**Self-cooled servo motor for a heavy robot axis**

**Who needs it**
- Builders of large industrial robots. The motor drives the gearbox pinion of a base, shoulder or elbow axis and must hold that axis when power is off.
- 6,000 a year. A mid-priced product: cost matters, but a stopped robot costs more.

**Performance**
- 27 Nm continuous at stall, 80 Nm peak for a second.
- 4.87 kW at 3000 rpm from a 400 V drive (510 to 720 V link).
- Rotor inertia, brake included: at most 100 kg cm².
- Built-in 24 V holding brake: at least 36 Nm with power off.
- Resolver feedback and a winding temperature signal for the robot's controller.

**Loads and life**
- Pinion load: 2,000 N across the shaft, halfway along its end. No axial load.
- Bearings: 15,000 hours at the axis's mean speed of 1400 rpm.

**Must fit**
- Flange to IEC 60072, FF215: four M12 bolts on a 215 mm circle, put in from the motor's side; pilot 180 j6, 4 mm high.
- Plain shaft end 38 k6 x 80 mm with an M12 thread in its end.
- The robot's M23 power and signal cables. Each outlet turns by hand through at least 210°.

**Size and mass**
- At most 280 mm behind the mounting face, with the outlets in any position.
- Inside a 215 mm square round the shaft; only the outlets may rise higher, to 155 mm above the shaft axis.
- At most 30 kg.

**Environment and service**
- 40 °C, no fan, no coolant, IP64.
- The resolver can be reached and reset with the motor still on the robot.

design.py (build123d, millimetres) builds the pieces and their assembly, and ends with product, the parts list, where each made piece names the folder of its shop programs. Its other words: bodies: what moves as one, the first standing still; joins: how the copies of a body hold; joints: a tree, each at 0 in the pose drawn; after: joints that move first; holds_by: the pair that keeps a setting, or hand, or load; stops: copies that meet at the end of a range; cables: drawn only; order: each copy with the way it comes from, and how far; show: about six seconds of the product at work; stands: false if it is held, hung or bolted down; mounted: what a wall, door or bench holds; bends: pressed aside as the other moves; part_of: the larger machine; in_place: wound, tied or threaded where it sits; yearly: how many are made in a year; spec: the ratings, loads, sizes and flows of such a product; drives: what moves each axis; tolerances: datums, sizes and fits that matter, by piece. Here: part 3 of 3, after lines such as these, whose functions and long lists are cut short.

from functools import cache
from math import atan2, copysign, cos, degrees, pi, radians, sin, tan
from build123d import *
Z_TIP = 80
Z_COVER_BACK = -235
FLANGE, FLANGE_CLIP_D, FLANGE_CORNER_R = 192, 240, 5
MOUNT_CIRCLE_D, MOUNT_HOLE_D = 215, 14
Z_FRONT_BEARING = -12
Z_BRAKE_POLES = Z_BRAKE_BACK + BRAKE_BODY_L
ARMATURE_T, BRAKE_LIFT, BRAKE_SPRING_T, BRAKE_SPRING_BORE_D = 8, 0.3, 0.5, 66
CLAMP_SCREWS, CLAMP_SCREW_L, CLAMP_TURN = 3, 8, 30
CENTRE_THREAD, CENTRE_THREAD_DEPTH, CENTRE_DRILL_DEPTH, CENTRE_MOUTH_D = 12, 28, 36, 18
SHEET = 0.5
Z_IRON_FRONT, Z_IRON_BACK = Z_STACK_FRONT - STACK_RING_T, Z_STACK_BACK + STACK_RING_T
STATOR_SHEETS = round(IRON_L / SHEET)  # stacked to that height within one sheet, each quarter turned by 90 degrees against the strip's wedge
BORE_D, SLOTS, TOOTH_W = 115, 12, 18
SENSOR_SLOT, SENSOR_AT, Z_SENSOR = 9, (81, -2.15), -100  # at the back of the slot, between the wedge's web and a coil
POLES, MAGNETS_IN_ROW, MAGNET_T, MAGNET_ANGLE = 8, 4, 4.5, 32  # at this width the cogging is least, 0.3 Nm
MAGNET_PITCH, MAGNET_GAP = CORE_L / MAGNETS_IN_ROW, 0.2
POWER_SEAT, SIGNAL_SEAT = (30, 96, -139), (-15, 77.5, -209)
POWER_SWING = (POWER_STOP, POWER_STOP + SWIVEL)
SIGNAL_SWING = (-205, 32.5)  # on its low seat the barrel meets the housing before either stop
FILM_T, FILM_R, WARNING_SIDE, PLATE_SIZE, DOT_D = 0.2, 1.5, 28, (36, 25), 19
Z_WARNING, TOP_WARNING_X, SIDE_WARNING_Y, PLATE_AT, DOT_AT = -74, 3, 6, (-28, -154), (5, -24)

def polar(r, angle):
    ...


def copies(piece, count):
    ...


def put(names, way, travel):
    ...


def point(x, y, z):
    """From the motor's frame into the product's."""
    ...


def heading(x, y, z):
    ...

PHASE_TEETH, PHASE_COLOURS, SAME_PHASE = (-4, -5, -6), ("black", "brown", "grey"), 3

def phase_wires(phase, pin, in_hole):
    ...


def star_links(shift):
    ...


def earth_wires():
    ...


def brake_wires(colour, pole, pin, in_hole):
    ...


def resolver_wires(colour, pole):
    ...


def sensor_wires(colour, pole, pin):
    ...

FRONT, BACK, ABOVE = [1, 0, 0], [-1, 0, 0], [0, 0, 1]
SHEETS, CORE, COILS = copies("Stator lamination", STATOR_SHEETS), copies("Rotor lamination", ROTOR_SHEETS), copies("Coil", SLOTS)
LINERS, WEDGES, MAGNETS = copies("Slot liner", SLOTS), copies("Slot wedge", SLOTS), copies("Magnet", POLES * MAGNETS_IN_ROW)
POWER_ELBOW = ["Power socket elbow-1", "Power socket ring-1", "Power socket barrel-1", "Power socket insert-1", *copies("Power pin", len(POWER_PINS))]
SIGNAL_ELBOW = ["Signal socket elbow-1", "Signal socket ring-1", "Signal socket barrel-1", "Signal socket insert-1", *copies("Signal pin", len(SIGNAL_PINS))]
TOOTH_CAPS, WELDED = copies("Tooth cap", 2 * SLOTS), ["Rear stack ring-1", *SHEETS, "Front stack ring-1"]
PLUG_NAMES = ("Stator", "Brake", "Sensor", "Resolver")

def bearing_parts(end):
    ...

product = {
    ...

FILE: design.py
    "bodies": {
        "frame": ["Front shield-1"],
        "rotor": ["Shaft-1", *CORE, *MAGNETS, *copies("End plate", 2), "Shrink ring-1", "Rotor band-1", "Front bearing inner ring-1", "Front bearing balls-1",
                  "Rear bearing inner ring-1", "Rear bearing balls-1", *copies("Bearing shim", 2), "Shaft circlip-1", "Brake hub-1", "Brake spring-1", "Brake key-1",
                  "Resolver rotor-1", "Resolver transformer coil-1", "Resolver disc-1", "Resolver screw-1"],
        "armature": ["Brake armature-1"],
        "power elbow": POWER_ELBOW,
        "signal elbow": SIGNAL_ELBOW,
    },
    # Resin seals the stack, and anaerobic sealant its two joints, whose bare faces still meet; neither is drawn
    "joins": [
        # Four flush laser seams, one in the root of each corner recess, run across all sheets and both rings, and make them one earthed body
        *[[a, b, "weld"] for a, b in zip(WELDED, WELDED[1:])],
        *[[a, b, "glue"] for a, b in zip(["End plate-1", *CORE], [*CORE, "End plate-2"])],  # bonding varnish, baked
        *[[liner, SHEETS[STATOR_SHEETS // 2], "glue"] for liner in LINERS],  # impregnating resin
        *[[liner, other, "glue"] for others in (COILS, WEDGES) for liner, other in zip(LINERS, others)],
        *[[cap, SHEETS[-1 if k < SLOTS else 0], "glue"] for k, cap in enumerate(TOOTH_CAPS)],
        ["Sensor sleeve-1", LINERS[SENSOR_SLOT], "glue"], ["Temperature sensor-1", "Sensor sleeve-1", "glue"],
        ["Head tape-1", SHEETS[0], "glue"], ["Head tape-2", SHEETS[-1], "glue"],
        *[[magnet, CORE[round((k % MAGNETS_IN_ROW + 0.5) * MAGNET_PITCH / SHEET)], "glue"] for k, magnet in enumerate(MAGNETS)],
        *[[under, "Rotor band-1", "glue"] for under in (*MAGNETS, *copies("End plate", 2))],
        *[[sheet, "Shaft-1", "glue"] for sheet in CORE],  # retaining compound takes the play out of the keyed seat
        *[[tight, "Shaft-1", "press"] for tight in ("Shrink ring-1", "Front bearing inner ring-1", "Rear bearing inner ring-1", "Brake hub-1")],
        ["Stack pin-1", "Rear housing-1", "press"], ["Stack pin-2", "Front shield-1", "press"],
        *[[f"{name} plug-1", f"{name} header-1", "snap"] for name in PLUG_NAMES],
        *[[sleeve, "Rear housing-1", "glue"] for sleeve in copies("Lead sleeve", 2)],
        ["Resolver screw-1", "Shaft-1", "glue"],  # medium thread locker, as on the brake's and the clamp's screws
        *[[screw, "Brake body-1", "glue"] for screw in copies("Brake screw", 4)],
        *[[screw, "Rear housing-1", "glue"] for screw in copies("Clamp screw", CLAMP_SCREWS)],
        ["Shaft circlip-1", "Shaft-1", "snap"], ["Bore circlip-1", "Front shield-1", "snap"], ["Grommet-1", "Rear housing-1", "snap"],
        *[[label, SHEETS[round((Z_WARNING - WARNING_SIDE / 4 - Z_IRON_BACK) / SHEET) + 1], "glue"] for label in copies("Warning label", 3)],
        ["Rating plate-1", "Rear housing-1", "glue"], ["Test dot-1", "Front shield-1", "glue"],
    ],
    "joints": [
        {"name": "rotor", "type": "hinge", "on": "frame", "moves": "rotor", "at": point(0, 0, Z_FRONT_BEARING), "axis": FRONT, "after": {"brake": BRAKE_LIFT}},
        # The brake's magnet holds the armature on the poles; with 24 V on the coil the flat spring lifts it.
        {"name": "brake", "type": "slide", "on": "rotor", "moves": "armature", "at": point(0, 0, Z_BRAKE_POLES), "axis": FRONT, "range": [0, BRAKE_LIFT],
         "holds_by": ["Brake body-1", "Brake armature-1"]},
        {"name": "power swivel", "type": "hinge", "on": "frame", "moves": "power elbow", "at": point(*POWER_SEAT), "axis": ABOVE, "range": list(POWER_SWING),
         "holds_by": ["Power socket foot-1", "Power socket elbow-1"]},
        {"name": "signal swivel", "type": "hinge", "on": "frame", "moves": "signal elbow", "at": point(*SIGNAL_SEAT), "axis": ABOVE, "range": list(SIGNAL_SWING),
         "holds_by": ["Signal socket foot-1", "Signal socket elbow-1"]},
    ],
    "stops": [
        {"joint": "brake", "at": 0, "between": ["Brake armature-1", "Brake body-1"]},
        {"joint": "brake", "at": BRAKE_LIFT, "between": ["Brake armature-1", "Brake hub-1"]},
        *[{"joint": "power swivel", "at": end, "between": ["Power socket elbow-1", "Power socket foot-1"]} for end in POWER_SWING],
        *[{"joint": "signal swivel", "at": end, "between": ["Signal socket barrel-1", "Rear housing-1"]} for end in SIGNAL_SWING],
    ],
    "bends": [["Brake spring-1", "Brake armature-1"]],
    # 100 turns a phase, winding factor 0.866. With the magnets at 95 to 115 C (Br 1.19 to 1.16 T) and the iron's saturation counted, that is 1.42 Nm/A:
    # 27 Nm at 19 A, 15.5 Nm at 11 A and 80 Nm at 61 A. Cold magnets give 95 V at 1000 rpm, and 286 V at 3000.
    # At stall 0.16 ohm a phase, cold, loses 250 W at 135 C, within class F; the heat leaves through the stack and the flange. The rotor has 85 kg cm2.
    "drives": [{"joint": "rotor", "by": ["Coil-1", "Magnet-1"], "rated": 15.5, "peak": 80, "speed": 3000 * 6, "brake": True}],
    # Supplies, all from the robot's cabinet, where they are fused and the stop button drops the drive's contactor and the brake relay:
    #   inverter on a 510 to 720 V link, 19 A at stall, 61 A for a second: power socket, three 2.5 mm2 leads, stator plug, winding
    #   brake relay with its varistor, 24 V 0.9 A: power socket, red and blue lead, brake plug, brake coil
    #   protective earth: power socket, green lead to its own screw in the rear housing, and on through the stator plug to the welded stack
    #   resolver input, 7 V 10 kHz 50 mA: signal socket, six leads for excitation, sine and cosine, resolver plug under the cover
    #   temperature input, 2 mA: signal socket, two leads through the grommet, sensor plug, sensor in the slot
    # Each link is the coils' own wire in a glass sleeve. Leads and star points are crimped on, and laced to the head; the lacing isn't drawn
    "cables": [
        *phase_wires(0, 4, (-4, -1)), *phase_wires(1, 1, (0, -1)), *phase_wires(2, 0, (4, -1)), *star_links(SAME_PHASE), *star_links(-2 * SAME_PHASE),
        *earth_wires(), *brake_wires("red", 0, 2, (3.5, -4.5)), *brake_wires("blue", 1, 3, (-3.5, -4.5)),
        *[cable for pole, colour in enumerate(("red", "black", "yellow", "blue", "white", "orange")) for cable in resolver_wires(colour, pole)],
        *sensor_wires("brown", 0, 7), *sensor_wires("white", 1, 8),
    ],
    "order": [
        {"put": WELDED[:1]}, *[put(sheet, FRONT, 10) for sheet in WELDED[1:]],  # on a mandrel in the bore; welded, then both rings are machined
        put(LINERS, FRONT, 90), put(TOOTH_CAPS[:SLOTS], FRONT, 25), put(TOOTH_CAPS[SLOTS:], BACK, 25),
        *[{"put": [one], "in_place": "wound"} for one in COILS],
        put(WEDGES, FRONT, 115), put("Sensor sleeve-1", BACK, 45), put("Temperature sensor-1", BACK, 65),
        *[{"put": [tape], "in_place": "wound"} for tape in copies("Head tape", 2)],
        put("Earth lug-2", BACK, 30), put("Earth washer-2", BACK, 30), put("Earth screw-2", BACK, 35),
        # The housing is wired while it is open and empty: each socket's ready-made leads go through its hole and into the headers' terminals
        {"group": "housing", "steps": [
            {"put": ["Rear housing-1"]}, put("Stack pin-1", FRONT, 25), put("Grommet-1", FRONT, 80),
            put([f"{name} header-1" for name in PLUG_NAMES[:3]], FRONT, 80), put(copies("Header screw", 5)[:4], BACK, 55),
            put("Resolver header-1", BACK, 45), put("Header screw-5", FRONT, 90),
            put(copies("Lead sleeve", 2), ABOVE, 30), put(copies("Socket O-ring", 2), ABOVE, 30),
            put(["Power socket foot-1", "Signal socket foot-1"], ABOVE, 30), put(copies("Socket screw", 8), ABOVE, 30), put(POWER_ELBOW, ABOVE, 30), put(SIGNAL_ELBOW, ABOVE, 40),
            put("Earth lug-1", FRONT, 70), put("Earth washer-1", FRONT, 70), put("Earth screw-1", FRONT, 70),
            put(bearing_parts("Rear"), FRONT, 90), put(["Brake body-1", "Brake magnet-1", "Brake outer pole-1", "Brake coil-1"], FRONT, 75),
            put(copies("Brake screw", 4), BACK, 60), put("Brake plug-1", FRONT, 70),  # 5 Nm, crosswise: 16 kN on the ring hold 65 Nm by friction
            put(["Stator plug-1", "Sensor plug-1"], FRONT, 70)]},  # plugged in while the housing hangs 80 off its seat
        put("@housing", BACK, 80),
        {"group": "rotor", "steps": [
            {"put": ["Shaft-1"]},
            *[put(disc, BACK, 195) for disc in ("End plate-1", *CORE, "End plate-2", "Shrink ring-1")],
            *[put(magnet, heading(*polar(1, 360 * (k // MAGNETS_IN_ROW) / POLES), 0), 15) for k, magnet in enumerate(MAGNETS)],
            {"put": ["Rotor band-1"], "in_place": "wound"},
            put("Brake key-1", ABOVE, 50), put(["Brake armature-1", "Brake spring-1", "Brake hub-1"], BACK, 100),
            # The shim is the depth from the poles to the inner ring at the middle of its play, less that from the lifted armature to the hub's nose, plus the gap; both are gauged in the open
            put("Bearing shim-1", BACK, 50),
            put("Front shield-1", FRONT, 125), put("Stack pin-2", BACK, 25),
            put("Wave spring-1", FRONT, 120), put(bearing_parts("Front"), FRONT, 120), put("Bore circlip-1", FRONT, 100)]},
        # The magnets pull sideways with 1.4 kN a mm, so the rotor goes in between the centres of a press, with the stator clamped to the table.
        # The lower centre comes up through the rear bearing, inside a tube that backs the inner ring. Both stay in until the tie bolts are tight.
        put("@rotor", FRONT, 200),
        put(copies("Tie washer", 4), BACK, 60), *[put(f"Tie bolt-{k}", BACK, 210) for k in (1, 3, 2, 4)],  # 12 Nm: friction alone then holds four times the peak torque
        put("Bearing shim-2", BACK, 35), put("Shaft circlip-1", BACK, 35),
        put(["Resolver stator-1", "Resolver winding-1", "Resolver rotor-1", "Resolver transformer coil-1"], BACK, 35),
        put("Resolver disc-1", BACK, 10), put("Resolver screw-1", BACK, 25), put("Clamp ring-1", BACK, 25), put(copies("Clamp screw", CLAMP_SCREWS), BACK, 30),
        put("Resolver plug-1", BACK, 35),
        {"group": "cover", "steps": [{"put": ["Cover-1"]}, put("Cover O-ring-1", FRONT, 10)]},
        put("@cover", BACK, 20), put(copies("Cover screw", 4), BACK, 25),
        put(["Warning label-1", "Rating plate-1", "Test dot-1"], ABOVE, 5), put("Warning label-2", [0, -1, 0], 5), put("Warning label-3", [0, 1, 0], 5),
    ],
    "show": [
        {"move": {"power swivel": 90, "signal swivel": -120}, "seconds": 1},
        {"move": {"brake": BRAKE_LIFT}, "seconds": 0.3},
        {"move": {"rotor": 1080}, "seconds": 2}, {"move": {"rotor": 0}, "seconds": 1.6},
        {"move": {"brake": 0}, "seconds": 0.2},
        {"move": {"power swivel": 0, "signal swivel": 0}, "seconds": 1},
    ],
    "spec": {
        "grams": 27000,
        "size": [Z_TIP - Z_COVER_BACK, FLANGE, None],
        "mates": [["Front shield-1", f"PCD {MOUNT_CIRCLE_D}"], ["Shaft-1", f"M{CENTRE_THREAD}"]],
        # Under this pinion load the 6208 has a basic life of 1680 million turns: 20,000 hours at a robot axis's mean speed of 1400 rpm
        "loads": [{"on": "Shaft-1", "newtons": 2000, "way": [0, 0, -1], "at": point(0, 0, Z_TIP / 2)}, {"joint": "rotor", "newton_metres": 80}],
        "volts": 400, "watts": 4870, "ip": 64,
    },
}
